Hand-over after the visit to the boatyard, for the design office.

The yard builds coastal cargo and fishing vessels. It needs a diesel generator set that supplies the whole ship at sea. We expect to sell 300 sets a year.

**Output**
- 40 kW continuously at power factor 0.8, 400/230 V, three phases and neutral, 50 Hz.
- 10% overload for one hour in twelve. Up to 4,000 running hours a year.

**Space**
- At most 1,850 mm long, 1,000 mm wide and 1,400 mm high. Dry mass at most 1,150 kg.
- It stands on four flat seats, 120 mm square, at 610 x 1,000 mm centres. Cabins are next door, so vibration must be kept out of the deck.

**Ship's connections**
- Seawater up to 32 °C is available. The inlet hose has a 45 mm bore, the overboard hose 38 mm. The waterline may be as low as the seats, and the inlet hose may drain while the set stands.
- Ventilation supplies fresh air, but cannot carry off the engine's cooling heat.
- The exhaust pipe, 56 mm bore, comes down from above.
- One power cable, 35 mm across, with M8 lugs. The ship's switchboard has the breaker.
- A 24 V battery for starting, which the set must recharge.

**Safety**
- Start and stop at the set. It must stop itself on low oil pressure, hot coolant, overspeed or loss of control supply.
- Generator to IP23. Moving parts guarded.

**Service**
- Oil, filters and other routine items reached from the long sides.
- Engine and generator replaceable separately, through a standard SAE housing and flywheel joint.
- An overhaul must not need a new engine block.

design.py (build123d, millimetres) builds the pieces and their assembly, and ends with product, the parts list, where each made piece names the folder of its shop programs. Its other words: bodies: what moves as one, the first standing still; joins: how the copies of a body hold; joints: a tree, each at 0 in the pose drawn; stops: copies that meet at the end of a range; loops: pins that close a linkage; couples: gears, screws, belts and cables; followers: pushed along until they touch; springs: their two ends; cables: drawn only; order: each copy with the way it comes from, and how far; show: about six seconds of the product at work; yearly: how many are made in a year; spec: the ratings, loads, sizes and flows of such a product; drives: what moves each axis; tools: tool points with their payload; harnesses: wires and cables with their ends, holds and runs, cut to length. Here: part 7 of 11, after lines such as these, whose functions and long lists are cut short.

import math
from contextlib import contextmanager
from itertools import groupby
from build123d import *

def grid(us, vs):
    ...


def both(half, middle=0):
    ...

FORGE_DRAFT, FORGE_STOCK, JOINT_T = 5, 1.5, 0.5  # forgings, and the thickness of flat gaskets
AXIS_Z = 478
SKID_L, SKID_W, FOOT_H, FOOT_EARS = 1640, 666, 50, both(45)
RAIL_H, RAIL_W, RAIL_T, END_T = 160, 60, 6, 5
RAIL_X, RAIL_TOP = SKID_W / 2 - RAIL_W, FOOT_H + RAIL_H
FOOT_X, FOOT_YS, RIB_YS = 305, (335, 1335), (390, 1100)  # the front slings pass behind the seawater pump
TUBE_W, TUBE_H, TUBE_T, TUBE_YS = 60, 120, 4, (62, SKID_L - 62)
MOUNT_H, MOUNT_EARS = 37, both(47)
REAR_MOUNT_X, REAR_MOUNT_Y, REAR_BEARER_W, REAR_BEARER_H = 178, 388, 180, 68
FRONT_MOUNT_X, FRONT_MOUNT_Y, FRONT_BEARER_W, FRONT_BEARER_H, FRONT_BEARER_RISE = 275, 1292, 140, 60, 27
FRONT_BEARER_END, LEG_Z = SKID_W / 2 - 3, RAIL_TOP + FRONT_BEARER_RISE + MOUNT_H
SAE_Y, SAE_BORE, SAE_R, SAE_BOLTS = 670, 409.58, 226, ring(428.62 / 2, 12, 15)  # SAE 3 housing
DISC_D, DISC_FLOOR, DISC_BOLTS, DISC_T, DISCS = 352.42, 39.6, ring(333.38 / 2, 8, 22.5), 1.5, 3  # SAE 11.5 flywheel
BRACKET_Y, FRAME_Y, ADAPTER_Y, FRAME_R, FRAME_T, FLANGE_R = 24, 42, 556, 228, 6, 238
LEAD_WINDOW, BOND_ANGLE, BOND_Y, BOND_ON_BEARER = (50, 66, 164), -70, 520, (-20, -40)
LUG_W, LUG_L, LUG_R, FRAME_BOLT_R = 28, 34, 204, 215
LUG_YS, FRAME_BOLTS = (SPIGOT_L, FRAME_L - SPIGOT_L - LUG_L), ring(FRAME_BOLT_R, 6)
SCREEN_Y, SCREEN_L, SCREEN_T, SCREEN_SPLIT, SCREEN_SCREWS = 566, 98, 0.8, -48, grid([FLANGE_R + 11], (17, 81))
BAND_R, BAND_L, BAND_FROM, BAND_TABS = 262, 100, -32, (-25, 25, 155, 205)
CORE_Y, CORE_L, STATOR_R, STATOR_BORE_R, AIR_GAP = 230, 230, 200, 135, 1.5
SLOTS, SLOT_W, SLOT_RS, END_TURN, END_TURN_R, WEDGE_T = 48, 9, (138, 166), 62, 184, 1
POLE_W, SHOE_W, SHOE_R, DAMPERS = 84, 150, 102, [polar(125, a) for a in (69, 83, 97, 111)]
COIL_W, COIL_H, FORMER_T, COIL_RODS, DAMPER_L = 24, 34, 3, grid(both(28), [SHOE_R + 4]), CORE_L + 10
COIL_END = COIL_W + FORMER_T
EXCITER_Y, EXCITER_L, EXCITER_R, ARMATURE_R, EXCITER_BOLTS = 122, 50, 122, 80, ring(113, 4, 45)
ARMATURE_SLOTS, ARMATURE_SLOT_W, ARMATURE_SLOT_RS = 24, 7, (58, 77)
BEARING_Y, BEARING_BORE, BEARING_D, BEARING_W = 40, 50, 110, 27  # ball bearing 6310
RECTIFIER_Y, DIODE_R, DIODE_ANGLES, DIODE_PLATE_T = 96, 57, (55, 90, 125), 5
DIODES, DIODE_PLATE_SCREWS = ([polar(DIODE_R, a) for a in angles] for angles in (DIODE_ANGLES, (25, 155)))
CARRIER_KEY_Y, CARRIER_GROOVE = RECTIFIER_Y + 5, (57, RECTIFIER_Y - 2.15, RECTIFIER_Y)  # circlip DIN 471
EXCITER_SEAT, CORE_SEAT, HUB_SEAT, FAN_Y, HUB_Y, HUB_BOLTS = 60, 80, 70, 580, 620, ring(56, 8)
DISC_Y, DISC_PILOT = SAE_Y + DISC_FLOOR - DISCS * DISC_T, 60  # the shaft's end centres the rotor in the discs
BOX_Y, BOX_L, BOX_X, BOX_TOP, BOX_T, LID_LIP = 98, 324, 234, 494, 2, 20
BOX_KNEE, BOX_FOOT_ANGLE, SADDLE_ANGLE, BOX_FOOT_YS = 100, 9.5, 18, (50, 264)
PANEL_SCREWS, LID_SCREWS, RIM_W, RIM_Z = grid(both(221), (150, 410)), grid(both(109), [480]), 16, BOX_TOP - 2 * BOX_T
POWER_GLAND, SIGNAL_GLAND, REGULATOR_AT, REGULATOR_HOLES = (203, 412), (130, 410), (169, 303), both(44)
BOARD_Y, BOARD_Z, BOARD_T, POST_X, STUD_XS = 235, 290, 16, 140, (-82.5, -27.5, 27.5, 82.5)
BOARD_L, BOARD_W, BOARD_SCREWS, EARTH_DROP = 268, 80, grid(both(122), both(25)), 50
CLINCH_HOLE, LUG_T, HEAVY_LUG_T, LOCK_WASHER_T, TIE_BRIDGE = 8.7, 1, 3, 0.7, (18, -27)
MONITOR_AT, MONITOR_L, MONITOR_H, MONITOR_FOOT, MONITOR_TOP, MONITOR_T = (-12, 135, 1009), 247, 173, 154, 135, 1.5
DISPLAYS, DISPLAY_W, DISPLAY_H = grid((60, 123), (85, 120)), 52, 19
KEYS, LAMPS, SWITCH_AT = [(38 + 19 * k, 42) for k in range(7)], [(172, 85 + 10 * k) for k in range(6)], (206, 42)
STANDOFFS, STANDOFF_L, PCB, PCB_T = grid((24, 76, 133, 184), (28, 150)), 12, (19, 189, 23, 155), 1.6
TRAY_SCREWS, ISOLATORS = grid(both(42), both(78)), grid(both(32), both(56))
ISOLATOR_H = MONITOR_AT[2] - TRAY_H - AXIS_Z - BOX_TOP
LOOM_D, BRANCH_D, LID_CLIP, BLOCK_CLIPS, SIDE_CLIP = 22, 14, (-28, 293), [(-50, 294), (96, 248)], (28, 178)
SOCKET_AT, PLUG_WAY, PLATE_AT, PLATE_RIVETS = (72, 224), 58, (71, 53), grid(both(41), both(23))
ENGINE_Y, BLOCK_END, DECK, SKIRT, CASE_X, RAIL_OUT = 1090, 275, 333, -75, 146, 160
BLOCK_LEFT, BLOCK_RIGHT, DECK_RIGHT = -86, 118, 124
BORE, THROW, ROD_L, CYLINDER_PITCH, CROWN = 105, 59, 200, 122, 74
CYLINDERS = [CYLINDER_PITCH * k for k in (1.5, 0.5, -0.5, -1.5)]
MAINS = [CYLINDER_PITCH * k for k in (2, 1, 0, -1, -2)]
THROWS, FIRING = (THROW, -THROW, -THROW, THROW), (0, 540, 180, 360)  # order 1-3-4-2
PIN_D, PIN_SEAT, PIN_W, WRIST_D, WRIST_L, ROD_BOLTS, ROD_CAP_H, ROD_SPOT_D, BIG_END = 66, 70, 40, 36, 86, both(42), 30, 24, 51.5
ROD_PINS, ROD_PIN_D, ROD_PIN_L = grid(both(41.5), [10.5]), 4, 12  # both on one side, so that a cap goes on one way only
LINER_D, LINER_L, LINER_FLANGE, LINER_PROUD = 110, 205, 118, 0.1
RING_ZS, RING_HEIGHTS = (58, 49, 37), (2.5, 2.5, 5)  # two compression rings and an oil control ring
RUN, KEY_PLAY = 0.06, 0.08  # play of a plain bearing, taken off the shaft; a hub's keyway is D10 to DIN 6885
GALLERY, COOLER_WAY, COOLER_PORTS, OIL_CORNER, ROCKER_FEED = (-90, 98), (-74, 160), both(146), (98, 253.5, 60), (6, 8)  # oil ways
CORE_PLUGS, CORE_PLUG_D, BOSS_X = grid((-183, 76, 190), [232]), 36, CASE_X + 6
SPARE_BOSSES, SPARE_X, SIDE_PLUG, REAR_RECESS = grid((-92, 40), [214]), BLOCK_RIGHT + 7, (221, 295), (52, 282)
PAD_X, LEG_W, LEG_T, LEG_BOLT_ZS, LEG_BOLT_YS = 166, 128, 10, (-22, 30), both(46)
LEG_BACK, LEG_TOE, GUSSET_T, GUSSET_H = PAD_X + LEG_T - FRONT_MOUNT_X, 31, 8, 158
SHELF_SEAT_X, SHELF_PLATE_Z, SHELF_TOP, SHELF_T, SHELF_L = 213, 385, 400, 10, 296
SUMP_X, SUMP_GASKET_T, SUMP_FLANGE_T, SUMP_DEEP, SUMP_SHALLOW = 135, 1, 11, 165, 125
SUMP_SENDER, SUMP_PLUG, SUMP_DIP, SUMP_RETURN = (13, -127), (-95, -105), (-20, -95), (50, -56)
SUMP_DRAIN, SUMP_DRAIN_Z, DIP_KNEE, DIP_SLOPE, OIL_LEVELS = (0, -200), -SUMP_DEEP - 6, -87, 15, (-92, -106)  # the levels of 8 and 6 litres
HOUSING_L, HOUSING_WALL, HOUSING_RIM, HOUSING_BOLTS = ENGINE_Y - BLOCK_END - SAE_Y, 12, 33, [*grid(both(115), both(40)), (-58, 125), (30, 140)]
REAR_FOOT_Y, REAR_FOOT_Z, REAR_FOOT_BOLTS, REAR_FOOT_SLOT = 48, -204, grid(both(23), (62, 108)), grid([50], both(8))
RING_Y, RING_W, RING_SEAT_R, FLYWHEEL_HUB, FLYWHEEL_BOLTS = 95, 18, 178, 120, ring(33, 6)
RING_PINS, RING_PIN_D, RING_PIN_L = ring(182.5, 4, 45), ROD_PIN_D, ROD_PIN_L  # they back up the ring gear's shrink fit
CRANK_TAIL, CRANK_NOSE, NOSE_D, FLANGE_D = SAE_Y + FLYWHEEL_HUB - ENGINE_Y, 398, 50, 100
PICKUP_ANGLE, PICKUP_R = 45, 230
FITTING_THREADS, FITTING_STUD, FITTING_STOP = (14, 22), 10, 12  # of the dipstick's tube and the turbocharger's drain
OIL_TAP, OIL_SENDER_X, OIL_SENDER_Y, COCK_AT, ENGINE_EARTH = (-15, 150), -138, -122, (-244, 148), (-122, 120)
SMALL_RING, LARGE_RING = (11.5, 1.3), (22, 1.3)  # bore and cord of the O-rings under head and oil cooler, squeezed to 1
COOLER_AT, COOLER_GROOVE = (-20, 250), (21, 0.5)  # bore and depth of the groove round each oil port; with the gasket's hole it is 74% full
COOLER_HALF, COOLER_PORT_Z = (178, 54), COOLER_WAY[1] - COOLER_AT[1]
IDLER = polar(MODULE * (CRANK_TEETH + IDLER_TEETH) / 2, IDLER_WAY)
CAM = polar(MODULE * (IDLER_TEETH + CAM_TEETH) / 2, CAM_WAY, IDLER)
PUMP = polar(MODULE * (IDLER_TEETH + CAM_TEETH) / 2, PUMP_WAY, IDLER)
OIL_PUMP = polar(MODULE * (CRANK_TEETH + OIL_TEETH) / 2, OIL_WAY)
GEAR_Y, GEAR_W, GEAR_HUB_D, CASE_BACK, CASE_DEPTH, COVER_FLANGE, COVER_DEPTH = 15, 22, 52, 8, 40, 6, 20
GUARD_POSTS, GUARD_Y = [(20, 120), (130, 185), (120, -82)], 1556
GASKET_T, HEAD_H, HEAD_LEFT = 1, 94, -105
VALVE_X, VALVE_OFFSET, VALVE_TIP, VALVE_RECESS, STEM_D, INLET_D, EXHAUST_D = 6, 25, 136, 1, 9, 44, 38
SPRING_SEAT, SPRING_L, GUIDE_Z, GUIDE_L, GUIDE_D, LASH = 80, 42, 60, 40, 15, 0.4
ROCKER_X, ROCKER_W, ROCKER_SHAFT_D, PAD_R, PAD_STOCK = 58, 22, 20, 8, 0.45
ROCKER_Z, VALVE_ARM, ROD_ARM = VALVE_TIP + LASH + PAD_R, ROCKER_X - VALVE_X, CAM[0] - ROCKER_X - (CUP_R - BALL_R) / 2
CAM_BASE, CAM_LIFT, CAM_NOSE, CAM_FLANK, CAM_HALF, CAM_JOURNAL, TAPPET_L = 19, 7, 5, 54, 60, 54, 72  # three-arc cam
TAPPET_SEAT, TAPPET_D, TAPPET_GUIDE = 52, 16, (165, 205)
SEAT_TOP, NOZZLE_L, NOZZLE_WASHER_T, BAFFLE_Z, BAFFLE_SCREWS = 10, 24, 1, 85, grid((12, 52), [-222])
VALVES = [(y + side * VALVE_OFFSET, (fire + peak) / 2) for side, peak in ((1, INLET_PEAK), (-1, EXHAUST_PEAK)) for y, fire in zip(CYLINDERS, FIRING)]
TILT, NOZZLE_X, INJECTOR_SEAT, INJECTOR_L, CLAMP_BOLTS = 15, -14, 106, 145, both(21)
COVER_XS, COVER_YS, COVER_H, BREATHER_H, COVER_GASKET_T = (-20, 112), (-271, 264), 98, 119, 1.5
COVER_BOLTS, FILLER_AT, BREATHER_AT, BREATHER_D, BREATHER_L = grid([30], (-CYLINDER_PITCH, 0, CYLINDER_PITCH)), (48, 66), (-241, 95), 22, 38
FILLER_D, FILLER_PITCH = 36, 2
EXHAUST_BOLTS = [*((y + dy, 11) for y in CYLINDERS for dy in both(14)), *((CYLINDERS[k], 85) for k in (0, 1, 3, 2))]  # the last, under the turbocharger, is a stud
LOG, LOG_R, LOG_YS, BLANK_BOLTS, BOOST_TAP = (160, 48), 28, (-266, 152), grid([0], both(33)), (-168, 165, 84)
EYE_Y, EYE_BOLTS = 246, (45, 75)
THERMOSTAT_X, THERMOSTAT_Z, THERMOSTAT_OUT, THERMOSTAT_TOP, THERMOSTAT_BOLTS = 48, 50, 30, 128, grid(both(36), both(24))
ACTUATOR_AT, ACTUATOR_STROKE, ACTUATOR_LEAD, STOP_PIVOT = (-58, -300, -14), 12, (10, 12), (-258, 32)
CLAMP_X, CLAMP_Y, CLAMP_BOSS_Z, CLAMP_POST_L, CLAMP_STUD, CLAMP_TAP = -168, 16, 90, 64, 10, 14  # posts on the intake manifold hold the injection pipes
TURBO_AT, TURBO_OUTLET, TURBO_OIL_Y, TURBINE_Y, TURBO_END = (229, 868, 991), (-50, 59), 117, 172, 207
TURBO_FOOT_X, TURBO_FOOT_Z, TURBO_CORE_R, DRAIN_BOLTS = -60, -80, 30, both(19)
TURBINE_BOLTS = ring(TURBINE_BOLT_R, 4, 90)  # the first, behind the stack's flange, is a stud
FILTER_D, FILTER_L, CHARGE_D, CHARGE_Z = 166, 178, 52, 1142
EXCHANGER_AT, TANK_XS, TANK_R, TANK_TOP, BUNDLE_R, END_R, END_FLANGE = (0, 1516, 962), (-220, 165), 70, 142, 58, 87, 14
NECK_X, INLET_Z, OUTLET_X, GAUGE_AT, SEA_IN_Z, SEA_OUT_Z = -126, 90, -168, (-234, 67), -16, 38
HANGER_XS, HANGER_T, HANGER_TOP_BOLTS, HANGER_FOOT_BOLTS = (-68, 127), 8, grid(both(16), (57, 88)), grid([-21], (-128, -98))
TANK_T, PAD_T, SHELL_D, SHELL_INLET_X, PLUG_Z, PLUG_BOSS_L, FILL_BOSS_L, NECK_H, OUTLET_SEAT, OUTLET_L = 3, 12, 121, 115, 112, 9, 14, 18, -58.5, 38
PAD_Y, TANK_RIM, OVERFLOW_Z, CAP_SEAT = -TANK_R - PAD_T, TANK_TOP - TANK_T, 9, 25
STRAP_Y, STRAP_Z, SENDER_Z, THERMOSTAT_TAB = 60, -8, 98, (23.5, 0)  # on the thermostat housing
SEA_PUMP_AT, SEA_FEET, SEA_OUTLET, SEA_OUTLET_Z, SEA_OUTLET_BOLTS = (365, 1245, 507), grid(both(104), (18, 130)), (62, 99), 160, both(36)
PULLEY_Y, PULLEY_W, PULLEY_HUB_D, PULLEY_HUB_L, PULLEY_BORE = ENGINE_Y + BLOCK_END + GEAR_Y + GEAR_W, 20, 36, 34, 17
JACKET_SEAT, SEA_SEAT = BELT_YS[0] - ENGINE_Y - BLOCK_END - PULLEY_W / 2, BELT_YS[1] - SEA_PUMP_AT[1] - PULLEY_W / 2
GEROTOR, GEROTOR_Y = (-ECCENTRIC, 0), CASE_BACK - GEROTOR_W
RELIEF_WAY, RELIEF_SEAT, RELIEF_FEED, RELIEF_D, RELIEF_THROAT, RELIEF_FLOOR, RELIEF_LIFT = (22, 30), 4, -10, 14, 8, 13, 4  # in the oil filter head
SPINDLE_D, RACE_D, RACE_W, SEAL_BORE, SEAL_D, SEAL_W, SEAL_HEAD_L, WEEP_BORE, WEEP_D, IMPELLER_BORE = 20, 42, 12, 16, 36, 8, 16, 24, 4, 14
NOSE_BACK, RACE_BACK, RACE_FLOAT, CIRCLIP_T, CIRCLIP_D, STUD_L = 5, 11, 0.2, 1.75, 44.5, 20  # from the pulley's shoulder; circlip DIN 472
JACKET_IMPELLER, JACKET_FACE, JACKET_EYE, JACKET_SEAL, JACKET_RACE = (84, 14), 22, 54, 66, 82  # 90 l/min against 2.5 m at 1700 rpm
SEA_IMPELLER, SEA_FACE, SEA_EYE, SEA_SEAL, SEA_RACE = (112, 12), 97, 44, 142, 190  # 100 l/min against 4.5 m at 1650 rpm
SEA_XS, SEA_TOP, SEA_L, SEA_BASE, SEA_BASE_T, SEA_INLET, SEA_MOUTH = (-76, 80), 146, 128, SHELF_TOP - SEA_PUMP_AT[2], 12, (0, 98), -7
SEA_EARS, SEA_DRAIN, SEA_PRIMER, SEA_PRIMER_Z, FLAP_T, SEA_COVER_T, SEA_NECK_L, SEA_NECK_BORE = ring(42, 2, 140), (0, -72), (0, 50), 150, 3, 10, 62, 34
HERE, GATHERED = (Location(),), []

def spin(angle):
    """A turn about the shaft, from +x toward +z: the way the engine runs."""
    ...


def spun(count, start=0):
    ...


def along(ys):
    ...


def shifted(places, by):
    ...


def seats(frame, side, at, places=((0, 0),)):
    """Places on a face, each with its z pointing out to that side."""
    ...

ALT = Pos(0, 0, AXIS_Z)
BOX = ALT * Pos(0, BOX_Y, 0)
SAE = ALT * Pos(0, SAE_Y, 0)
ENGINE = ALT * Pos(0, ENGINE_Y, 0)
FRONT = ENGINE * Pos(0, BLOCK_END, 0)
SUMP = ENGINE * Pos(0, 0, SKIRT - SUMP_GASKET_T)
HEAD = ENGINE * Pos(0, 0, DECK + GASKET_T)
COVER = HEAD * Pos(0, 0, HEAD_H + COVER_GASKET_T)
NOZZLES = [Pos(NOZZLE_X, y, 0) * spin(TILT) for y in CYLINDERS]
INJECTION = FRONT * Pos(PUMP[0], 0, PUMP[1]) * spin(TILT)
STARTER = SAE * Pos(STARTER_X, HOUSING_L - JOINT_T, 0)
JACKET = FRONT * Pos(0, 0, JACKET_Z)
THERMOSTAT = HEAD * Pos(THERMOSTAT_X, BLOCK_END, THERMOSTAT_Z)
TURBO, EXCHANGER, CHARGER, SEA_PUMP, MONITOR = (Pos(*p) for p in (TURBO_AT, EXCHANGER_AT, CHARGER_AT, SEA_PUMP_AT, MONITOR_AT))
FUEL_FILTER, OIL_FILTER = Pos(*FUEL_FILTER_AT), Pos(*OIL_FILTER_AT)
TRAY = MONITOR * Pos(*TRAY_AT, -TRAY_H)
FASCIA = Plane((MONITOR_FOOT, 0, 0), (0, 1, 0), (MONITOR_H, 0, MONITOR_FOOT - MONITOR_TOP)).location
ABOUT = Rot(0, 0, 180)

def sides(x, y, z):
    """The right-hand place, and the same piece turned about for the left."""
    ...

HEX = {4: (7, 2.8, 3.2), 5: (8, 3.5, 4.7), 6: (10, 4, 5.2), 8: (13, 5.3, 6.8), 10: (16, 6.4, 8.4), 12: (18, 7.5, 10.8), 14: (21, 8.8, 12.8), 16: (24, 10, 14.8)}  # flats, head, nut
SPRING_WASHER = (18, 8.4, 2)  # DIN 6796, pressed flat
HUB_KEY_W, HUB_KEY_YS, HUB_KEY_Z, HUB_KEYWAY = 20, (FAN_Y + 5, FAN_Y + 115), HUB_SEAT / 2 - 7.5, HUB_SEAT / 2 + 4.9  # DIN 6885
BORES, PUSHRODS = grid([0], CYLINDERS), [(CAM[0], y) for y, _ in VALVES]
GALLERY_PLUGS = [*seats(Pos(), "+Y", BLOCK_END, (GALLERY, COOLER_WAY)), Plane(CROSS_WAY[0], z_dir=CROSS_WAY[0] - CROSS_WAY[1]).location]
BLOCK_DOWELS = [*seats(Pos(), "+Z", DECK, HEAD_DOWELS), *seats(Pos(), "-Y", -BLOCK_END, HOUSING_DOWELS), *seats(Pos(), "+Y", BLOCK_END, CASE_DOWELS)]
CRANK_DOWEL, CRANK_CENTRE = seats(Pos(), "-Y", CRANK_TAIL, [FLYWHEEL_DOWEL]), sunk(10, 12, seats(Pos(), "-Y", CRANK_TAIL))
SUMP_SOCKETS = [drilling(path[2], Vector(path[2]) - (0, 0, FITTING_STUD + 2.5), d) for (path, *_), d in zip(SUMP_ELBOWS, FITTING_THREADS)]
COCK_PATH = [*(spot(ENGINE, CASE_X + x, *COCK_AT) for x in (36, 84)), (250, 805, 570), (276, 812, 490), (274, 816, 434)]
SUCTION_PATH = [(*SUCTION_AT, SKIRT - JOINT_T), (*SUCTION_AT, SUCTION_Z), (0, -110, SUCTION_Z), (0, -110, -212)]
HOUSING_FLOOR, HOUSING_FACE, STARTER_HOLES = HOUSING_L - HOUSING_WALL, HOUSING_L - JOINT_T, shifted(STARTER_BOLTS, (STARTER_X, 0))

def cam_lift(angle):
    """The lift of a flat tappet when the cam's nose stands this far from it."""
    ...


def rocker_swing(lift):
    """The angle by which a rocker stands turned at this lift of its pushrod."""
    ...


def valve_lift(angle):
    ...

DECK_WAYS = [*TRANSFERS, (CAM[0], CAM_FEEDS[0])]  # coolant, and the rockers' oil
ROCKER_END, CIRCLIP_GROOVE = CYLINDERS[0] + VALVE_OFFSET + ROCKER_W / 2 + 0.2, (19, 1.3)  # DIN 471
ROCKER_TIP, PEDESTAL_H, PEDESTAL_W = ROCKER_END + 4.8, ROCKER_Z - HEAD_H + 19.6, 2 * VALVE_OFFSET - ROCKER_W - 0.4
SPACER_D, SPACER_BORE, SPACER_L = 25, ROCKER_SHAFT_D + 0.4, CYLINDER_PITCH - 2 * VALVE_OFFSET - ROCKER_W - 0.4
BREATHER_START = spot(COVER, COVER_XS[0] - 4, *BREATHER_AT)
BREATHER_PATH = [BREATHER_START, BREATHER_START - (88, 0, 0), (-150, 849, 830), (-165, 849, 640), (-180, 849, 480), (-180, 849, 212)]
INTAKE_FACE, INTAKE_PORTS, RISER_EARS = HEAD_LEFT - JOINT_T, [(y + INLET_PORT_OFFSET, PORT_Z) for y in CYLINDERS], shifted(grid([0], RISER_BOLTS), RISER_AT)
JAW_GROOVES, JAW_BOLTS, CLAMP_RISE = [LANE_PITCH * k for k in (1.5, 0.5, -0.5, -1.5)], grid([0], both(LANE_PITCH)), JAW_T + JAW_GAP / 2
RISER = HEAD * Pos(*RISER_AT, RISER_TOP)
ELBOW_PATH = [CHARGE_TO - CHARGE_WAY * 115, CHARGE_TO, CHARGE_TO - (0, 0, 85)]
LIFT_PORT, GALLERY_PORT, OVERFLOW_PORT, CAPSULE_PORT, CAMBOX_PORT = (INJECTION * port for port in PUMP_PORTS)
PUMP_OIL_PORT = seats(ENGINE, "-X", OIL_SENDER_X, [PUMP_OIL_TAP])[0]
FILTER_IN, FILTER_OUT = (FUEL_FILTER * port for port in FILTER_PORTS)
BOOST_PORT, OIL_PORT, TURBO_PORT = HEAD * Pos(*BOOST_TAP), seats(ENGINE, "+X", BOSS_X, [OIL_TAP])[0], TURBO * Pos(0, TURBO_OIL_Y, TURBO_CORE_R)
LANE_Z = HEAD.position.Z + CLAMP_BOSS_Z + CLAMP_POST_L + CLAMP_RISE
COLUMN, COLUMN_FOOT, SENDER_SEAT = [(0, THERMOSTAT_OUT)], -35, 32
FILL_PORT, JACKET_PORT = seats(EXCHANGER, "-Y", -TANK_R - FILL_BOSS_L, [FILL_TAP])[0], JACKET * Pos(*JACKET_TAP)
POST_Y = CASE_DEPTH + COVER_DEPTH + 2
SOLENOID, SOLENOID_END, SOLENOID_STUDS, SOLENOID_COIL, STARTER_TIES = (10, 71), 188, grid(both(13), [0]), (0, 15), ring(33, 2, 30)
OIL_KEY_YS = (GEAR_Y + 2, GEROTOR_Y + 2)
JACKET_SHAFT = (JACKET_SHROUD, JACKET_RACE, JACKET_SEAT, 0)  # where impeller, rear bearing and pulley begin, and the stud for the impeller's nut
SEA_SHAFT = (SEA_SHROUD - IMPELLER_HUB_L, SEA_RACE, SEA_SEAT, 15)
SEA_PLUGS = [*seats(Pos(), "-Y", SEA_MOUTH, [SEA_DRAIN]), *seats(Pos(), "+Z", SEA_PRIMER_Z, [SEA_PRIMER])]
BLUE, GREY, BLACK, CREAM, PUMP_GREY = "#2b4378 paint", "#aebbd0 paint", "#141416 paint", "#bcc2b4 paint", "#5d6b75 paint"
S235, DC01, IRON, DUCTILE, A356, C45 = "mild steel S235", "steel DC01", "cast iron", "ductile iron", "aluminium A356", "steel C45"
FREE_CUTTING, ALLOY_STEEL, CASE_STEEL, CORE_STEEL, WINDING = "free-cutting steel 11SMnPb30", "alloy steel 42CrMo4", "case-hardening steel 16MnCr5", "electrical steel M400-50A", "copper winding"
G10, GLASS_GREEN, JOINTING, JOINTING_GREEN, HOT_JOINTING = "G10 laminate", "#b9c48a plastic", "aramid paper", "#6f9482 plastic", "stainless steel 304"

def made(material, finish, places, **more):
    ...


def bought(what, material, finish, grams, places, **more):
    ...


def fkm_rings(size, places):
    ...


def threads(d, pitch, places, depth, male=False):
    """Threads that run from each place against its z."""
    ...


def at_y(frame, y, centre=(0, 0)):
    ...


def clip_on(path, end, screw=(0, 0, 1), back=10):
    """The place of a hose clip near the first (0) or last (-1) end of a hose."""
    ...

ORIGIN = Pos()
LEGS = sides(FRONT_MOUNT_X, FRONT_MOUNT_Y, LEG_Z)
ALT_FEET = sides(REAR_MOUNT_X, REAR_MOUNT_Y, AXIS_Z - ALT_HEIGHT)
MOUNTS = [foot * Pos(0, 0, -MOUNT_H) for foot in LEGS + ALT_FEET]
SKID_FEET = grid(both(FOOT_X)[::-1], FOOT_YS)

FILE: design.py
REAR_FEET = sides(SAE_R, SAE_Y + REAR_FOOT_Y, AXIS_Z + REAR_FOOT_Z)
SHELF = Pos(SHELF_SEAT_X, FRONT_MOUNT_Y, SHELF_PLATE_Z)
FRAME, CORE, EXCITER, RECTIFIER = (at_y(ALT, y) for y in (FRAME_Y, CORE_Y, EXCITER_Y, RECTIFIER_Y))
SCREEN = at_y(ALT, SCREEN_Y) * spin(SCREEN_SPLIT)
BOX_ENDS = [BOX, at_y(BOX, BOX_L) * ABOUT]
BOX_FEET = [seat for a in (BOX_FOOT_ANGLE, 180 - BOX_FOOT_ANGLE) for seat in seats(BOX * spin(a), "+X", FRAME_R + BOX_T, grid(BOX_FOOT_YS, [0]))]
PANEL_SEATS = [seat for end in BOX_ENDS for seat in seats(end, "-Y", 0, PANEL_SCREWS)]
POSTS = [BOX * place for place in sides(POST_X, BOARD_Y, BOARD_Z)]
TERMINALS = BOX * Pos(0, BOARD_Y, BOARD_Z)
CRANK_PINS = [ENGINE * Pos(0, y, throw) for y, throw in zip(CYLINDERS, THROWS)]
WRISTS = [pin * Pos(0, 0, ROD_L) for pin in CRANK_PINS]
TAPPETS = [ENGINE * Pos(CAM[0], y, CAM[1] + CAM_BASE + cam_lift(peak)) for y, peak in VALVES]
ROCKERS = [HEAD * Pos(ROCKER_X, y, ROCKER_Z) * spin(rocker_swing(cam_lift(peak))) for y, peak in VALVES]
ROCKER_ENDS = [HEAD * Pos(ROCKER_X, 0, ROCKER_Z) * end for end in (ORIGIN, ABOUT)]
STEMS = [HEAD * Pos(VALVE_X, y, 0) for y, _ in VALVES]
LIFTS = [valve_lift(peak) for _, peak in VALVES]
RETAINERS = [stem * Pos(0, 0, SPRING_SEAT + SPRING_L - lift) for stem, lift in zip(STEMS, LIFTS)]
CLAMPS = [HEAD * nozzle * Pos(0, 0, INJECTOR_SEAT + 1) * Rot(0, 0, 90) for nozzle in NOZZLES]
ACTUATOR = INJECTION * Pos(*ACTUATOR_AT)
JAWS = [Pos(CLAMP_X, ENGINE_Y + CLAMP_Y, LANE_Z) * spin(angle) * Pos(0, 0, -CLAMP_RISE) for angle in (0, 180)]
COOLER = ENGINE * Pos(BLOCK_LEFT - 8, *COOLER_AT)
SUCTION = ENGINE * Pos(*SUCTION_PATH[0])
SEA_FLANGE = SEA_PUMP * Pos(*SEA_OUTLET, SEA_OUTLET_Z + JOINT_T)
NECK, TANK_INLET = EXCHANGER * Pos(NECK_X, 0, TANK_TOP), EXCHANGER * Pos(THERMOSTAT_X, PAD_Y, INLET_Z)
HANGERS = [EXCHANGER * Pos(x, 0, 0) for x in HANGER_XS]
BLANK = at_y(HEAD, LOG_YS[0], LOG)
EXHAUST_STUDS = seats(HEAD, "+X", BLOCK_RIGHT, EXHAUST_BOLTS[-1:]) + seats(TURBO, "+Y", TURBO_END, TURBINE_BOLTS[:1])
GEAR_FACE = GEAR_Y + GEAR_W
SENDERS = seats(THERMOSTAT, "+X", SENDER_SEAT, [(THERMOSTAT_OUT, SENDER_Z)]) + seats(SUMP, "-X", -SUMP_X - 6, [SUMP_SENDER])
OIL_SENDER = seats(ENGINE, "-X", OIL_SENDER_X, [(OIL_SENDER_Y, GALLERY[1])])[0]
PICKUP = seats(SAE * spin(PICKUP_ANGLE), "+X", PICKUP_R, [(RING_Y + RING_W / 2, 0)])[0]
LOOM_PLUG = MONITOR * Pos(*SOCKET_AT) * Rot(0, 0, PLUG_WAY)
KEY_SEATS = seats(MONITOR * FASCIA, "+Z", -STANDOFF_L, KEYS)
BONDS = seats(ALT * spin(BOND_ANGLE), "+X", FRAME_R, [(BOND_Y, 0)]) + seats(Pos(0, REAR_MOUNT_Y, 0), "+Z", RAIL_TOP, [BOND_ON_BEARER])
EARTH_SEAT, SOLENOID_CAP = seats(POSTS[1], "+X", 2 + HEX[8][2], [(0, -EARTH_DROP)])[0], at_y(STARTER, SOLENOID_END, SOLENOID)
STUD_SEATS = seats(TERMINALS, "+Z", BOARD_T + SPRING_WASHER[2] + HEX[8][2], grid(STUD_XS, [0]))
BRANCH_CLIP = seats(ENGINE, "+X", BOSS_X, [SIDE_CLIP])[0] * Rot(0, 0, 90)
LOOM_CLIPS = [BOX * Pos(*LID_CLIP, BOX_TOP) * Rot(0, 0, PLUG_WAY), *(seat * Rot(0, 0, a) for seat, a in zip(seats(ENGINE, "-Y", -BLOCK_END, BLOCK_CLIPS), (-90, -115)))]
OIL_DRIVE, RELIEF = at_y(FRONT, 0, OIL_PUMP), seats(OIL_FILTER, "+X", RELIEF_SEAT, [RELIEF_WAY])[0]
SUCTION_COVER = at_y(SEA_PUMP, SEA_MOUTH - FLAP_T + 0.5, SEA_INLET)  # it squeezes the flap valve's rim
SPINDLES = [(JACKET, JACKET_SEAL, JACKET_RACE, JACKET_SEAT), (SEA_PUMP, SEA_SEAL, SEA_RACE, SEA_SEAT)]
PUMP_RACES = [place for frame, _, race, seat in SPINDLES for y in (race, seat - RACE_BACK - RACE_W) for place in seats(frame, "+Y", y)]
PUMP_SEALS = [at_y(frame, seal) for frame, seal, _, _ in SPINDLES]
SMALL_KEYS = [at_y(frame, y, (0, PULLEY_BORE / 2 - 3)) for frame, y in ((OIL_DRIVE, OIL_KEY_YS[0]), (JACKET, JACKET_SEAT + 2), (SEA_PUMP, SEA_SEAT + 2), (OIL_DRIVE, OIL_KEY_YS[1]))]
SMALL_KEYS += [at_y(ALT, CARRIER_KEY_Y, (0, EXCITER_SEAT / 2 - 3))]
IMPELLER_KEYS = [at_y(frame, hub + 4, (0, IMPELLER_BORE / 2 - 3)) for frame, (hub, *_) in ((JACKET, JACKET_SHAFT), (SEA_PUMP, SEA_SHAFT))]
SUMP_PLUGS = seats(SUMP, "+X", SUMP_X + 6, [SUMP_PLUG]) + seats(SUMP, "-Z", SUMP_DRAIN_Z, [SUMP_DRAIN])
BLOCK_PLUGS = seats(ENGINE, "+X", SPARE_X, [SIDE_PLUG])
CASING_PLUGS, TANK_PLUGS = [SEA_PUMP * seat for seat in SEA_PLUGS], seats(EXCHANGER, "+X", TANK_XS[1] + PLUG_BOSS_L, [(0, PLUG_Z)])
BANJOS = {"fuel": (LIFT_PORT, GALLERY_PORT, OVERFLOW_PORT, CAPSULE_PORT, FILTER_IN, FILTER_OUT, BOOST_PORT), "oil": (OIL_PORT,), "cambox": (PUMP_OIL_PORT, CAMBOX_PORT),
          "turbo": (TURBO_PORT,), "fill": (FILL_PORT, JACKET_PORT)}

SEAL_UNIT = "mechanical face seal 16 x 36, carbon on ceramic"
INJECTION_UNIT = "inline injection pump, 4 x 9.5 mm, with governor and lift pump"
TURBO_UNIT, ACTUATOR_UNIT = "turbocharger, frame 60", "fuel actuator 24 V 40 W, stroke 12"
STARTER_UNIT, CHARGER_UNIT = "starter motor 24 V 4500 W with solenoid", "charging alternator 28 V 25 A"
AIR_FILTER_UNIT, SOCKET_UNIT = "dry air filter 166 x 178, neck 62", "circular connector M23, 16 pins, angled socket and straight plug"
KEY_UNIT, THERMOSTAT_UNIT = "tact switch 12 x 12 with round cap 14, 24 V 50 mA", "wax thermostat 48 with bypass disc, 80 C"

# Senders, cock, sight glass, anode, tube fittings and caps come with their own sealing rings, which are not drawn
PIECES = {
    # skid and supports
    "Right rail": made(S235, BLACK, Pos(RAIL_X, END_T, FOOT_H)),
    "Left rail": made(S235, BLACK, Pos(-RAIL_X, END_T, FOOT_H)),
    "Rail end plate": made(S235, BLACK, [p for y in (END_T / 2, SKID_L - END_T / 2) for p in sides(RAIL_X, y, FOOT_H)]),
    "Lifting rib": made(S235, BLACK, [p for y in RIB_YS for p in sides(RAIL_X + RAIL_T, y, FOOT_H + RAIL_T)]),
    "Cross tube": made(S235, BLACK, [Pos(0, y, FOOT_H + RAIL_H / 2) for y in TUBE_YS]),
    "Alternator bearer": made(S235, BLACK, Pos(0, REAR_MOUNT_Y, RAIL_TOP)),
    "Engine bearer": made(S235, BLACK, Pos(0, FRONT_MOUNT_Y, RAIL_TOP + FRONT_BEARER_RISE)),
    "Bearer cap": made(S235, BLACK, sides(FRONT_BEARER_END, FRONT_MOUNT_Y, RAIL_TOP)),
    "Skid foot": bought("captive rubber mount 116 x 80 x 50 with stud M12, 300 kg", S235, BLACK, 620, seats(ORIGIN, "+Z", 0, SKID_FEET), threads=threads(12, 1.75, [Pos(0, 0, FOOT_H + 37)], 37, True)),
    "Bell mount": bought("bell anti-vibration mount 78, M12, 300 kg", S235, "chrome", 420, MOUNTS, threads=threads(12, 1.75, [Pos(0, 0, MOUNT_H)], 27)),
    "Engine leg": made(S235, BLUE, LEGS),
    "Right gusset": made(S235, BLUE, [LEGS[0] * p for p in along(both((LEG_W - GUSSET_T) / 2))]),
    "Left gusset": made(S235, BLUE, [LEGS[1] * p for p in along(both((LEG_W - GUSSET_T) / 2))]),
    "Shelf seat": made(S235, BLACK, [SHELF, SHELF * Pos(GUSSET_T, 0, 0)]),  # on the leg, and as the shelf's back
    "Pump shelf": made(S235, BLACK, SHELF * Pos(2 * GUSSET_T, 0, SHELF_TOP - SHELF_PLATE_Z)),
    "Shelf rib": made(S235, BLACK, SHELF * Pos(2 * GUSSET_T, 0, SHELF_TOP - SHELF_T - SHELF_PLATE_Z)),
    "Rear foot": made(DUCTILE, BLUE, REAR_FEET),
    # alternator
    "Frame shell": made(S235, GREY, FRAME),
    "Edge trim": bought("self-gripping edge trim for 6 mm plate", "rubber EPDM", "black rubber", 30, FRAME),
    "Frame lug": made(S235, GREY, [FRAME * s * Pos(FRAME_BOLT_R, y, 0) for y in LUG_YS for s in spun(6)]),
    "Landing bar": made(S235, GREY, [CORE * s * Pos(STATOR_R, 0, 0) for s in spun(6, 30)]),
    "Alternator foot": made(S235, GREY, ALT_FEET),
    "Rating plate": made("stainless steel 304", "stainless steel", at_y(ALT, 438)),
    "Stator core": made(CORE_STEEL, "#7d3424 paint", CORE),
    "Stator winding": made(WINDING, "copper", CORE),
    "Slot wedge": made(G10, GLASS_GREEN, [CORE * s * Pos(SLOT_RS[0], 0, 0) for s in spun(SLOTS)]),
    "End bracket": made(IRON, GREY, at_y(ALT, BRACKET_Y)),
    "Louvre cover": made(A356, GREY, ALT),
    "Adapter": made(IRON, GREY, at_y(ALT, ADAPTER_Y)),
    "Air screen": made(DC01, GREY, SCREEN, flexible=True),
    "Drip band": made(DC01, GREY, at_y(ALT, SCREEN_Y + 2), flexible=True),
    "Band stay": made(DC01, GREY, [at_y(ALT, SCREEN_Y + y) * spin(a) * Pos(FLANGE_R, 0, 0) for y in (2, SCREEN_L - 4) for a in BAND_TABS]),
    "Rotor shaft": made(C45, "steel", ALT),
    "Hub key": bought("parallel key DIN 6885 A 20x12x110", C45, "steel", 200, ALT * Pos(0, HUB_KEY_YS[0], HUB_KEY_Z)),
    "Rotor core": made(CORE_STEEL, "#7d3424 paint", CORE),
    "Field coil": made(WINDING, "copper", [CORE * s * Pos(0, 0, SHOE_R) for s in spun(4)]),
    "Coil former": made(G10, GLASS_GREEN, [CORE * s * Pos(0, y, SHOE_R) for y in (-FORMER_T, CORE_L) for s in spun(4)]),
    "Coil rod": made("pultruded GRP", GLASS_GREEN, [at_y(CORE * s, -COIL_END, p) for s in spun(4) for p in COIL_RODS]),
    "Coil brace": made(G10, GLASS_GREEN, [at_y(CORE * s, y) for y in both(CORE_L / 5, CORE_L / 2) for s in spun(4)]),

    "Damper bar": made("copper", "copper", [at_y(CORE * s, -5, p) for s in spun(4) for p in DAMPERS]),
    "Damper link": made("copper", "copper", [at_y(CORE * s, y) for y in (-3, CORE_L) for s in spun(4)]),
    "Fan": made(A356, "aluminium", at_y(ALT, FAN_Y)),
    "Coupling hub": made(C45, "steel", at_y(ALT, HUB_Y)),
    "Coupling disc": made("spring steel", "blackened steel", [at_y(ALT, DISC_Y + k * DISC_T) for k in range(DISCS)]),
    "Disc clamp": made(S235, "steel", at_y(SAE, DISC_FLOOR)),
    "Bearing inner ring": ({"bought": "BEARING 6310"}, seats(ALT, "+Y", BEARING_Y)),  # sealed on both sides and greased for life
    "Bearing outer ring": ({"bought": "BEARING 6310"}, seats(ALT, "+Y", BEARING_Y)),
    "Exciter stator": made(CORE_STEEL, "#7d3424 paint", EXCITER),
    "Exciter coil": made(WINDING, "copper", [EXCITER * s * Pos(0, 0, 85) for s in spun(8, 22.5)]),
    "Exciter rotor": made(CORE_STEEL, "#7d3424 paint", EXCITER),
    "Exciter winding": made(WINDING, "copper", EXCITER),
    "Armature wedge": made(G10, GLASS_GREEN, [EXCITER * s * Pos(ARMATURE_SLOT_RS[1] - WEDGE_T, 0, 0) for s in spun(ARMATURE_SLOTS)]),
    "Rectifier carrier": made("phenolic laminate", "#6b3d22 plastic", RECTIFIER),
    "Carrier circlip": bought("circlip DIN 471 60 x 2", "spring steel", "blackened steel", 15, RECTIFIER, flexible=True),
    "Diode plate": made("copper", "copper", [RECTIFIER * s for s in spun(2)]),
    "Diode": bought("stud diode DO-5, 40 A 1200 V, cathode to stud", "copper", "nickel", 17, seats(RECTIFIER, "-Y", -DIODE_PLATE_T, DIODES), threads=threads(6, 1, HERE, 10, True)),
    "Reverse diode": bought("stud diode DO-5, 40 A 1200 V, anode to stud", "copper", "nickel", 17, seats(RECTIFIER * spin(180), "-Y", -DIODE_PLATE_T, DIODES), threads=threads(6, 1, HERE, 10, True)),
    "Varistor": bought("varistor 20 mm, 460 V", "epoxy", "#1f4fa0 plastic", 6, RECTIFIER * Pos(DIODE_R, -DIODE_PLATE_T, 0)),
    # terminal box
    "Gland panel": made(DC01, GREY, BOX),
    "Regulator panel": made(DC01, GREY, BOX),
    "Rear panel": made(DC01, GREY, BOX_ENDS[0]),
    "Front panel": made(DC01, GREY, BOX_ENDS[1]),
    "Panel saddle": made(DC01, GREY, BOX_ENDS),
    "Box lid": made(DC01, GREY, BOX * Pos(0, 0, BOX_TOP)),
    "Lid gasket": made("foam", "black rubber", BOX * Pos(0, 0, BOX_TOP - BOX_T)),
    "Power gland": bought("cable gland M50 x 1.5", "PA6", "#dfe6e6 plastic", 110, seats(BOX, "-X", -BOX_X, [POWER_GLAND]), threads=threads(50, 1.5, HERE, 12, True)),
    "Signal gland": bought("cable gland M20 x 1.5", "brass", "nickel", 45, seats(BOX, "-X", -BOX_X, [SIGNAL_GLAND]), threads=threads(20, 1.5, HERE, 12, True)),
    "Power blank": bought("blanking plug 38", "LDPE", "black plastic", 4, seats(BOX, "-X", 12 - BOX_X, [POWER_GLAND])),
    "Signal blank": bought("blanking plug 13", "LDPE", "black plastic", 1, seats(BOX, "-X", 12 - BOX_X, [SIGNAL_GLAND])),
    "Power gland nut": bought("lock nut M50 x 1.5", "PA6", "#dfe6e6 plastic", 12, seats(BOX, "+X", BOX_T - BOX_X, [POWER_GLAND]), threads=threads(50, 1.5, HERE, -8)),
    "Signal gland nut": bought("lock nut M20 x 1.5", "brass", "nickel", 11, seats(BOX, "+X", BOX_T - BOX_X, [SIGNAL_GLAND]) + seats(MONITOR, "+Z", MONITOR_T, [SOCKET_AT]),
                               threads=threads(20, 1.5, HERE, -5)),
    "Terminal post": made(S235, GREY, POSTS),
    "Terminal board": made("GPO-3 laminate", "#8c2b20 plastic", TERMINALS),
    "Terminal stud": bought("ISO4017 M8x50", "brass", "brass", 27, seats(TERMINALS, "-Z", -SPRING_WASHER[2], grid(STUD_XS, [0]))),
    "Lock washer": bought("serrated lock washer DIN 6798 A 6.4", "spring steel", "zinc steel", 0.3, [bond * Pos(0, 0, HEAVY_LUG_T) for bond in BONDS] + BOX_FEET + PANEL_SEATS),  # they earth through the paint
    "Voltage regulator": bought("automatic voltage regulator 230 V with fuse 5 A, field 90 V 4 A, potted", "epoxy", "black plastic", 400, BOX * Pos(BOX_X - BOX_T, *REGULATOR_AT),
                                threads=threads(6, 1, seats(ORIGIN, "+X", 0, grid(REGULATOR_HOLES, [0])), 12)),
    # engine monitor
    "Monitor case": made(DC01, CREAM, MONITOR),
    "Rear cheek": made(DC01, CREAM, MONITOR),
    "Front cheek": made(DC01, CREAM, at_y(MONITOR, MONITOR_L)),
    "Monitor back": made(DC01, CREAM, MONITOR),
    "Fascia": made("PC", "#2a2c30 plastic", MONITOR * FASCIA),
    "Display window": made("acrylic", "#4a2420 plastic", seats(MONITOR * FASCIA, "+Z", 0, DISPLAYS)),
    "Key switch": bought(KEY_UNIT, "PA6", "black plastic", 1, KEY_SEATS),
    "Key button": bought(KEY_UNIT, "PC", "#e6e8ea plastic", 1.5, KEY_SEATS[1:5]),
    "Start button": bought(KEY_UNIT, "PC", "#58a83c plastic", 1.5, KEY_SEATS[5:6]),
    "Stop button": bought(KEY_UNIT, "PC", "#d03a44 plastic", 1.5, KEY_SEATS[::6]),
    "Lamp lens": bought("press-in light pipe 4", "PC", "#e6e8ea plastic", 0.2, seats(MONITOR * FASCIA, "+Z", 0, LAMPS)),
    "Power switch": bought("round rocker switch 20, 24 V 10 A", "PA6", "black plastic", 6, seats(MONITOR * FASCIA, "+Z", 0, [SWITCH_AT])),
    "Standoff": ({"bought": "STANDOFF M3x12"}, seats(MONITOR * FASCIA, "-Z", 0, STANDOFFS)),
    "Monitor board": made("FR4", "green", MONITOR * FASCIA * Pos(0, 0, -STANDOFF_L - PCB_T)),
    "Monitor plate": made("aluminium 5052-H32", "#3a3a3e paint", at_y(MONITOR, 0, PLATE_AT)),
    "Plate rivet": ({"bought": "RIVET 2x2"}, seats(MONITOR, "-Y", -0.5, shifted(PLATE_RIVETS, PLATE_AT))),
    "Monitor tray": made(DC01, CREAM, TRAY),
    "Isolator": bought("plate-form instrument mount M5, 2 kg", "rubber NR", "#4a4038 plastic", 25, seats(TRAY, "+Z", -ISOLATOR_H, ISOLATORS),
                       threads=threads(5, 0.8, [ORIGIN, Pos(0, 0, ISOLATOR_H + 9)], 9, True)),
    "Loom socket": bought(SOCKET_UNIT, "PA6", "black plastic", 40, LOOM_PLUG, threads=threads(20, 1.5, HERE, -12, True)),
    "Loom plug": bought(SOCKET_UNIT, "PA6", "black plastic", 20, LOOM_PLUG),
    "Loom clip": bought("lined P-clip 22, DIN 3016", "steel", "zinc steel", 9, LOOM_CLIPS),
    "Branch clip": bought("lined P-clip 14, DIN 3016", "steel", "zinc steel", 7, BRANCH_CLIP),
    # crankcase and running gear
    "Cylinder block": made(IRON, BLUE, ENGINE),
    "Engine plate": made("aluminium 5052-H32", "aluminium", ENGINE * Pos(BLOCK_RIGHT, 60, 294)),
    "Gallery plug": bought("pipe plug DIN 906 M16 x 1.5", "steel", "blackened steel", 9, [ENGINE * seat for seat in GALLERY_PLUGS], threads=threads(16, 1.5, HERE, 8, True)),
    "Core plug": bought("sealing cup DIN 443 36", "steel", BLUE, 14, seats(ENGINE, "+X", BLOCK_RIGHT + 7, CORE_PLUGS)),
    "Camshaft plug": bought("sealing cup DIN 443 54", "steel", "zinc steel", 30, seats(ENGINE, "-Y", -BLOCK_END, [CAM])),
    "Dowel": ({"bought": "ISO2338 8x16"}, [ENGINE * seat * Pos(0, 0, -8) for seat in BLOCK_DOWELS + CRANK_DOWEL]),
    "Liner": made("cast iron GJL-300", "steel", seats(ENGINE, "+Z", DECK, grid([0], CYLINDERS))),
    "Main cap": made(DUCTILE, "cast iron", [at_y(ENGINE, y) for y in MAINS]),
    "Main shell": bought("bearing half shell 80 x 85 x 30", "steel", "bronze", 76, [at_y(ENGINE, y) * s for s in spun(2) for y in MAINS if y]),
    "Thrust shell": bought("flanged bearing half shell 80 x 85 x 33.8", "steel", "bronze", 110, [ENGINE * s for s in spun(2)]),
    "Crankshaft": made(ALLOY_STEEL, "steel", ENGINE),
    "Crank key": bought("parallel key DIN 6885 A 14x9x90", C45, "steel", 86, FRONT * Pos(0, GEAR_Y + 2, NOSE_D / 2 - 5.5)),
    "Piston": made("aluminium 2618", "aluminium", WRISTS),
    "Piston ring": bought("piston ring 105 x 2.5", "spring steel", "blackened steel", 26, [w * Pos(0, 0, z) * Rot(0, 0, 120 * k) for w in WRISTS for k, z in enumerate(RING_ZS[:2])], flexible=True),
    "Oil ring": bought("slotted oil control piston ring 105 x 5", "spring steel", "blackened steel", 33, [w * Pos(0, 0, RING_ZS[2]) * Rot(0, 0, 240) for w in WRISTS], flexible=True),
    "Wrist pin": made(CASE_STEEL, "steel", [at_y(w, -WRIST_L / 2) for w in WRISTS]),
    "Pin circlip": bought("circlip DIN 472 36 x 1.5", "spring steel", "blackened steel", 4, [at_y(w, y) for w in WRISTS for y in both(WRIST_L / 2 + 1)], flexible=True),
    "Connecting rod": made(ALLOY_STEEL, "steel", CRANK_PINS),
    "Rod cap": made(ALLOY_STEEL, "steel", CRANK_PINS),
    "Rod shell": bought("bearing half shell 66 x 70 x 34", "steel", "bronze", 57, [pin * s for s in spun(2) for pin in CRANK_PINS]),
    "Small end bush": bought("wrapped bush 36 x 40 x 36", "bronze", "bronze", 72, [at_y(w, -18) for w in WRISTS]),
    "Sump": made(IRON, BLUE, SUMP),
    "Sump gasket": made("rubber NBR", "black rubber", SUMP),
    "Bridge piece": made(S235, "steel", ENGINE * Pos(0, -BLOCK_END, SKIRT)),
    "Dipstick fitting": bought("tube fitting DIN 2353 GE 10 L, M14 x 1.5", "steel", BLUE, 50, SUMP * Pos(SUMP_SOCKETS[0][0]), threads=threads(FITTING_THREADS[0], 1.5, HERE, FITTING_STUD, True)),
    "Drain fitting": bought("tube fitting DIN 2353 GE 18 L, M22 x 1.5", "steel", BLUE, 130, SUMP * Pos(SUMP_SOCKETS[1][0]), threads=threads(FITTING_THREADS[1], 1.5, HERE, FITTING_STUD, True)),
    "Drain cock": bought("coolant drain cock M16 x 1.5", "brass", "nickel", 90, seats(ENGINE, "+X", BOSS_X, [COCK_AT]), threads=threads(16, 1.5, HERE, 12, True)),
    "Drain hose": bought("water hose 12 x 17", "rubber EPDM", "#34363a rubber", 45, Pos(COCK_PATH[0])),
    "Suction pipe": made(S235, "steel", SUCTION),
    "Suction stay": made(S235, "steel", ENGINE),
    "Oil strainer": bought("oil strainer 84 for tube 18", S235, "steel", 150, ENGINE * Pos(*SUCTION_PATH[-1])),
    "Flywheel housing": made(IRON, BLUE, SAE),
    "Housing gasket": made(JOINTING, JOINTING_GREEN, at_y(SAE, HOUSING_FACE)),
    "Flywheel": made(IRON, "cast iron", SAE),
    "Ring gear": made(C45, "steel", at_y(SAE, RING_Y)),
    "Ring pin": ({"bought": "ISO2338 4x12"}, seats(SAE, "+Y", RING_Y - RING_PIN_L / 2, RING_PINS) + [seat for pin in CRANK_PINS for seat in seats(pin, "+Z", -ROD_PIN_L / 2, ROD_PINS)]),  # ring gear, then rod caps
    "Rear seal": bought("shaft seal 100 x 125 x 12", "rubber FKM", "#5a3426 rubber", 80, at_y(SAE, HOUSING_L - HOUSING_WALL)),
    "Timing bung": bought("blanking bung 24 x 30", "rubber NBR", "black rubber", 6, SAE * Pos(5 - SAE_R, 0, 0)),
    "Front seal": bought("shaft seal 70 x 90 x 10", "rubber FKM", "#5a3426 rubber", 40, at_y(FRONT, POST_Y - 10)),
    "Speed pickup": bought("magnetic speed pickup M16 x 1.5", "brass", "brass", 330, PICKUP, threads=threads(16, 1.5, HERE, 34, True)),
    # timing gears
    "Gear case": made(IRON, BLUE, FRONT),
    "Case gasket": made(JOINTING, JOINTING_GREEN, FRONT),
    "Timing gasket": made(JOINTING, JOINTING_GREEN, at_y(FRONT, CASE_DEPTH)),
    "Gear cover": made(IRON, BLUE, at_y(FRONT, CASE_DEPTH), threads=threads(8, 1.25, seats(ORIGIN, "+Y", COVER_DEPTH + 2, GUARD_POSTS), 14)),
    "Crank gear": made(ALLOY_STEEL, "steel", at_y(FRONT, GEAR_Y)),
    "Idler gear": made(ALLOY_STEEL, "steel", at_y(FRONT, GEAR_Y, IDLER)),
    "Cam gear": made(ALLOY_STEEL, "steel", at_y(FRONT, GEAR_Y, CAM)),
    "Pump gear": made(ALLOY_STEEL, "steel", at_y(INJECTION, GEAR_Y)),
    "Oil pump gear": made(ALLOY_STEEL, "steel", at_y(FRONT, GEAR_Y, OIL_PUMP)),
    "Gear key": bought("parallel key DIN 6885 A 8x7x18", C45, "steel", 7, [at_y(FRONT, GEAR_Y + 1, CAM) * Pos(0, 0, 11), INJECTION * Pos(0, GEAR_Y + 1, 8.5)]),
    "Small key": bought("parallel key DIN 6885 A 5x5x16, A4", "stainless steel 316", "stainless steel", 3, SMALL_KEYS + IMPELLER_KEYS),
    "Idler bush": bought("wrapped bush 40 x 44 x 22", "bronze", "bronze", 50, at_y(FRONT, GEAR_Y, IDLER)),
    "Idler stub": made(C45, "steel", at_y(FRONT, 0, IDLER)),
    "Gear washer": made(S235, "steel", [at_y(FRONT, GEAR_FACE + 0.1, IDLER), at_y(FRONT, GEAR_FACE, CAM), at_y(FRONT, GEAR_FACE, PUMP)]),
    "Thrust plate": made("phosphor bronze", "bronze", at_y(FRONT, 0, CAM)),
    "Oil pump body": made(IRON, "cast iron", OIL_DRIVE),
    "Oil pump cover": made("phosphor bronze", "bronze", at_y(OIL_DRIVE, CASE_BACK)),
    "Inner rotor": made(ALLOY_STEEL, "steel", at_y(OIL_DRIVE, GEROTOR_Y + RUN)),
    "Outer rotor": made(ALLOY_STEEL, "steel", at_y(OIL_DRIVE, GEROTOR_Y + RUN, GEROTOR)),
    "Relief plunger": made(FREE_CUTTING, "steel", RELIEF),
    "Relief spring": made("spring steel", "steel", RELIEF * Pos(0, 0, RELIEF_FLOOR)),
    "Oil pump shaft": made(C45, "steel", OIL_DRIVE),
    # camshaft, head and valve gear
    "Camshaft": made(C45, "steel", at_y(ENGINE, 0, CAM)),
    "Tappet": made(CASE_STEEL, "steel", TAPPETS),
    "Pushrod": made(C45, "steel", [t * Pos(0, 0, TAPPET_SEAT) for t in TAPPETS]),
    "Cylinder head": made(IRON, BLUE, HEAD),
    "Head gasket": made(JOINTING, "#4a4d50 plastic", ENGINE * Pos(0, 0, DECK)),
    "Fire ring": made(DC01, "steel", seats(ENGINE, "+Z", DECK + LINER_PROUD, BORES)),
    "Small O ring": fkm_rings(SMALL_RING, seats(ENGINE, "+Z", DECK + GASKET_T / 2, DECK_WAYS)),
    "Large O ring": fkm_rings(LARGE_RING, seats(ENGINE, "+Z", DECK + GASKET_T / 2, PUSHRODS) + seats(COOLER, "+X", (JOINT_T - COOLER_GROOVE[1]) / 2, grid(COOLER_PORTS, [COOLER_PORT_Z]))),
    "Head end plate": made(S235, BLUE, at_y(HEAD, -BLOCK_END - JOINT_T)),
    "End plate gasket": made(JOINTING, JOINTING_GREEN, at_y(HEAD, -BLOCK_END - JOINT_T)),
    "Lifting eye": made("structural steel S355", BLUE, HEAD * Pos(BLOCK_RIGHT, EYE_Y, 0)),
    "Inlet valve": made("stainless steel 420", "steel", [s * Pos(0, 0, VALVE_RECESS - lift) for s, lift in zip(STEMS[:4], LIFTS[:4])]),
    "Exhaust valve": made("stainless steel 420", "steel", [s * Pos(0, 0, VALVE_RECESS - lift) for s, lift in zip(STEMS[4:], LIFTS[4:])]),
    "Valve guide": made(IRON, "cast iron", [s * Pos(0, 0, GUIDE_Z) for s in STEMS]),
    "Inlet seat": made("cast iron GJL-300", "steel", STEMS[:4]),
    "Exhaust seat": made("cast iron GJL-300", "steel", STEMS[4:]),
    "Stem seal": bought("valve stem seal 9 x 15", "rubber FKM", "#5a3426 rubber", 3, [s * Pos(0, 0, GUIDE_Z + GUIDE_L) for s in STEMS]),
    "Valve spring": made("spring steel", "blackened steel", [s * Pos(0, 0, SPRING_SEAT) for s, lift in zip(STEMS, LIFTS) if not lift]),
    "Loaded valve spring": made("spring steel", "blackened steel", [s * Pos(0, 0, SPRING_SEAT) for s, lift in zip(STEMS, LIFTS) if lift]),
    "Spring retainer": made(C45, "steel", RETAINERS),
    "Valve collet": bought("valve collet half, stem 9", "steel", "blackened steel", 3, [r * half for half in (ORIGIN, ABOUT) for r in RETAINERS]),
    "Rocker": made(ALLOY_STEEL, "steel", ROCKERS, threads=threads(8, 1.25, [Pos(ROD_ARM, 0, 20)], 12)),
    "Lash screw": bought("ball-ended tappet screw M8", "steel", "blackened steel", 11, [r * Pos(ROD_ARM, 0, 0) for r in ROCKERS], threads=threads(8, 1.25, [Pos(0, 0, 29)], 25, True)),
    "Rocker shaft": made(C45, "steel", HEAD * Pos(ROCKER_X, 0, ROCKER_Z)),
    "Shaft circlip": bought("circlip DIN 471 20 x 1.2", "spring steel", "blackened steel", 2, [at_y(end, ROCKER_END + 0.05) for end in ROCKER_ENDS]),
    "Shaft plug": bought("sealing cup DIN 443 14", "steel", "zinc steel", 2, [seats(end, "+Y", ROCKER_TIP)[0] for end in ROCKER_ENDS]),
    "Rocker pedestal": made("aluminium 6061-T6", "aluminium", seats(HEAD, "+Z", HEAD_H, grid([ROCKER_X], CYLINDERS))),
    "Rocker spacer": made(S235, "steel", [HEAD * Pos(ROCKER_X, y - SPACER_L / 2, ROCKER_Z) for y in MAINS[1:4]]),
    "Rocker cover": made(A356, BLUE, COVER),
    "Breather stub": made(S235, BLUE, COVER * Pos(COVER_XS[0] - 32, *BREATHER_AT)),
    "Breather baffle": made(DC01, "zinc steel", COVER * Pos(0, 0, BAFFLE_Z)),
    "Cover gasket": made("rubber NBR", "black rubber", COVER),
    "Oil filler cap": bought("oil filler cap M36 x 2", "PA6", BLUE, 45, COVER * Pos(*FILLER_AT, COVER_H + 10), threads=threads(FILLER_D, FILLER_PITCH, HERE, 10, True)),
    "Breather hose": bought("oil hose 22 x 33", "rubber NBR", "#2c2d2e rubber", 520, Pos(BREATHER_START)),
    "Breather clip": bought("worm-drive hose clip 25-40", "stainless steel 304", "stainless steel", 15, clip_on(BREATHER_PATH, 0, (0, 0, -1))),
    # air and exhaust
    "Intake manifold": made(A356, BLUE, HEAD),
    "Intake gasket": made(JOINTING, JOINTING_GREEN, HEAD * Pos(INTAKE_FACE, 0, 0)),
    "Riser gasket": made(JOINTING, JOINTING_GREEN, RISER * Pos(0, 0, -JOINT_T)),
    "Charge pipe": made(S235, BLUE, RISER),
    "Charge flange": made(S235, BLUE, RISER * Rot(0, 0, 90)),
    "Charge elbow": bought("silicone hose elbow 90 degrees, bore 52", "silicone", "#c8452f rubber", 170, Pos(ELBOW_PATH[0])),
    "Charge clip": bought("worm-drive hose clip 50-70", "stainless steel 304", "stainless steel", 26, [clip_on(ELBOW_PATH, 0, back=18), clip_on(ELBOW_PATH, -1, (-1, 0, 0), 15)], flexible=True),
    "Turbo compressor": bought(TURBO_UNIT, A356, BLUE, 2600, TURBO, threads=threads(10, 1, [Pos(0, TURBO_OIL_Y, TURBO_CORE_R)], 14)
                               + threads(6, 1, seats(ORIGIN, "-Z", -TURBO_CORE_R, grid(DRAIN_BOLTS, [TURBO_OIL_Y])), 17)),
    "Turbo turbine": bought(TURBO_UNIT, DUCTILE, "#45474d paint", 3200, TURBO, threads=threads(8, 1.25, seats(ORIGIN, "+Y", TURBO_END, TURBINE_BOLTS), 13)),
    "Turbo rotor": bought(TURBO_UNIT, "steel", "steel", 300, TURBO),
    "Air filter": bought(AIR_FILTER_UNIT, "rubber PU", "#26221f plastic", 920, at_y(TURBO, 15)),
    "Air filter mesh": bought(AIR_FILTER_UNIT, "steel", "zinc steel", 300, at_y(TURBO, 27 - FILTER_L)),
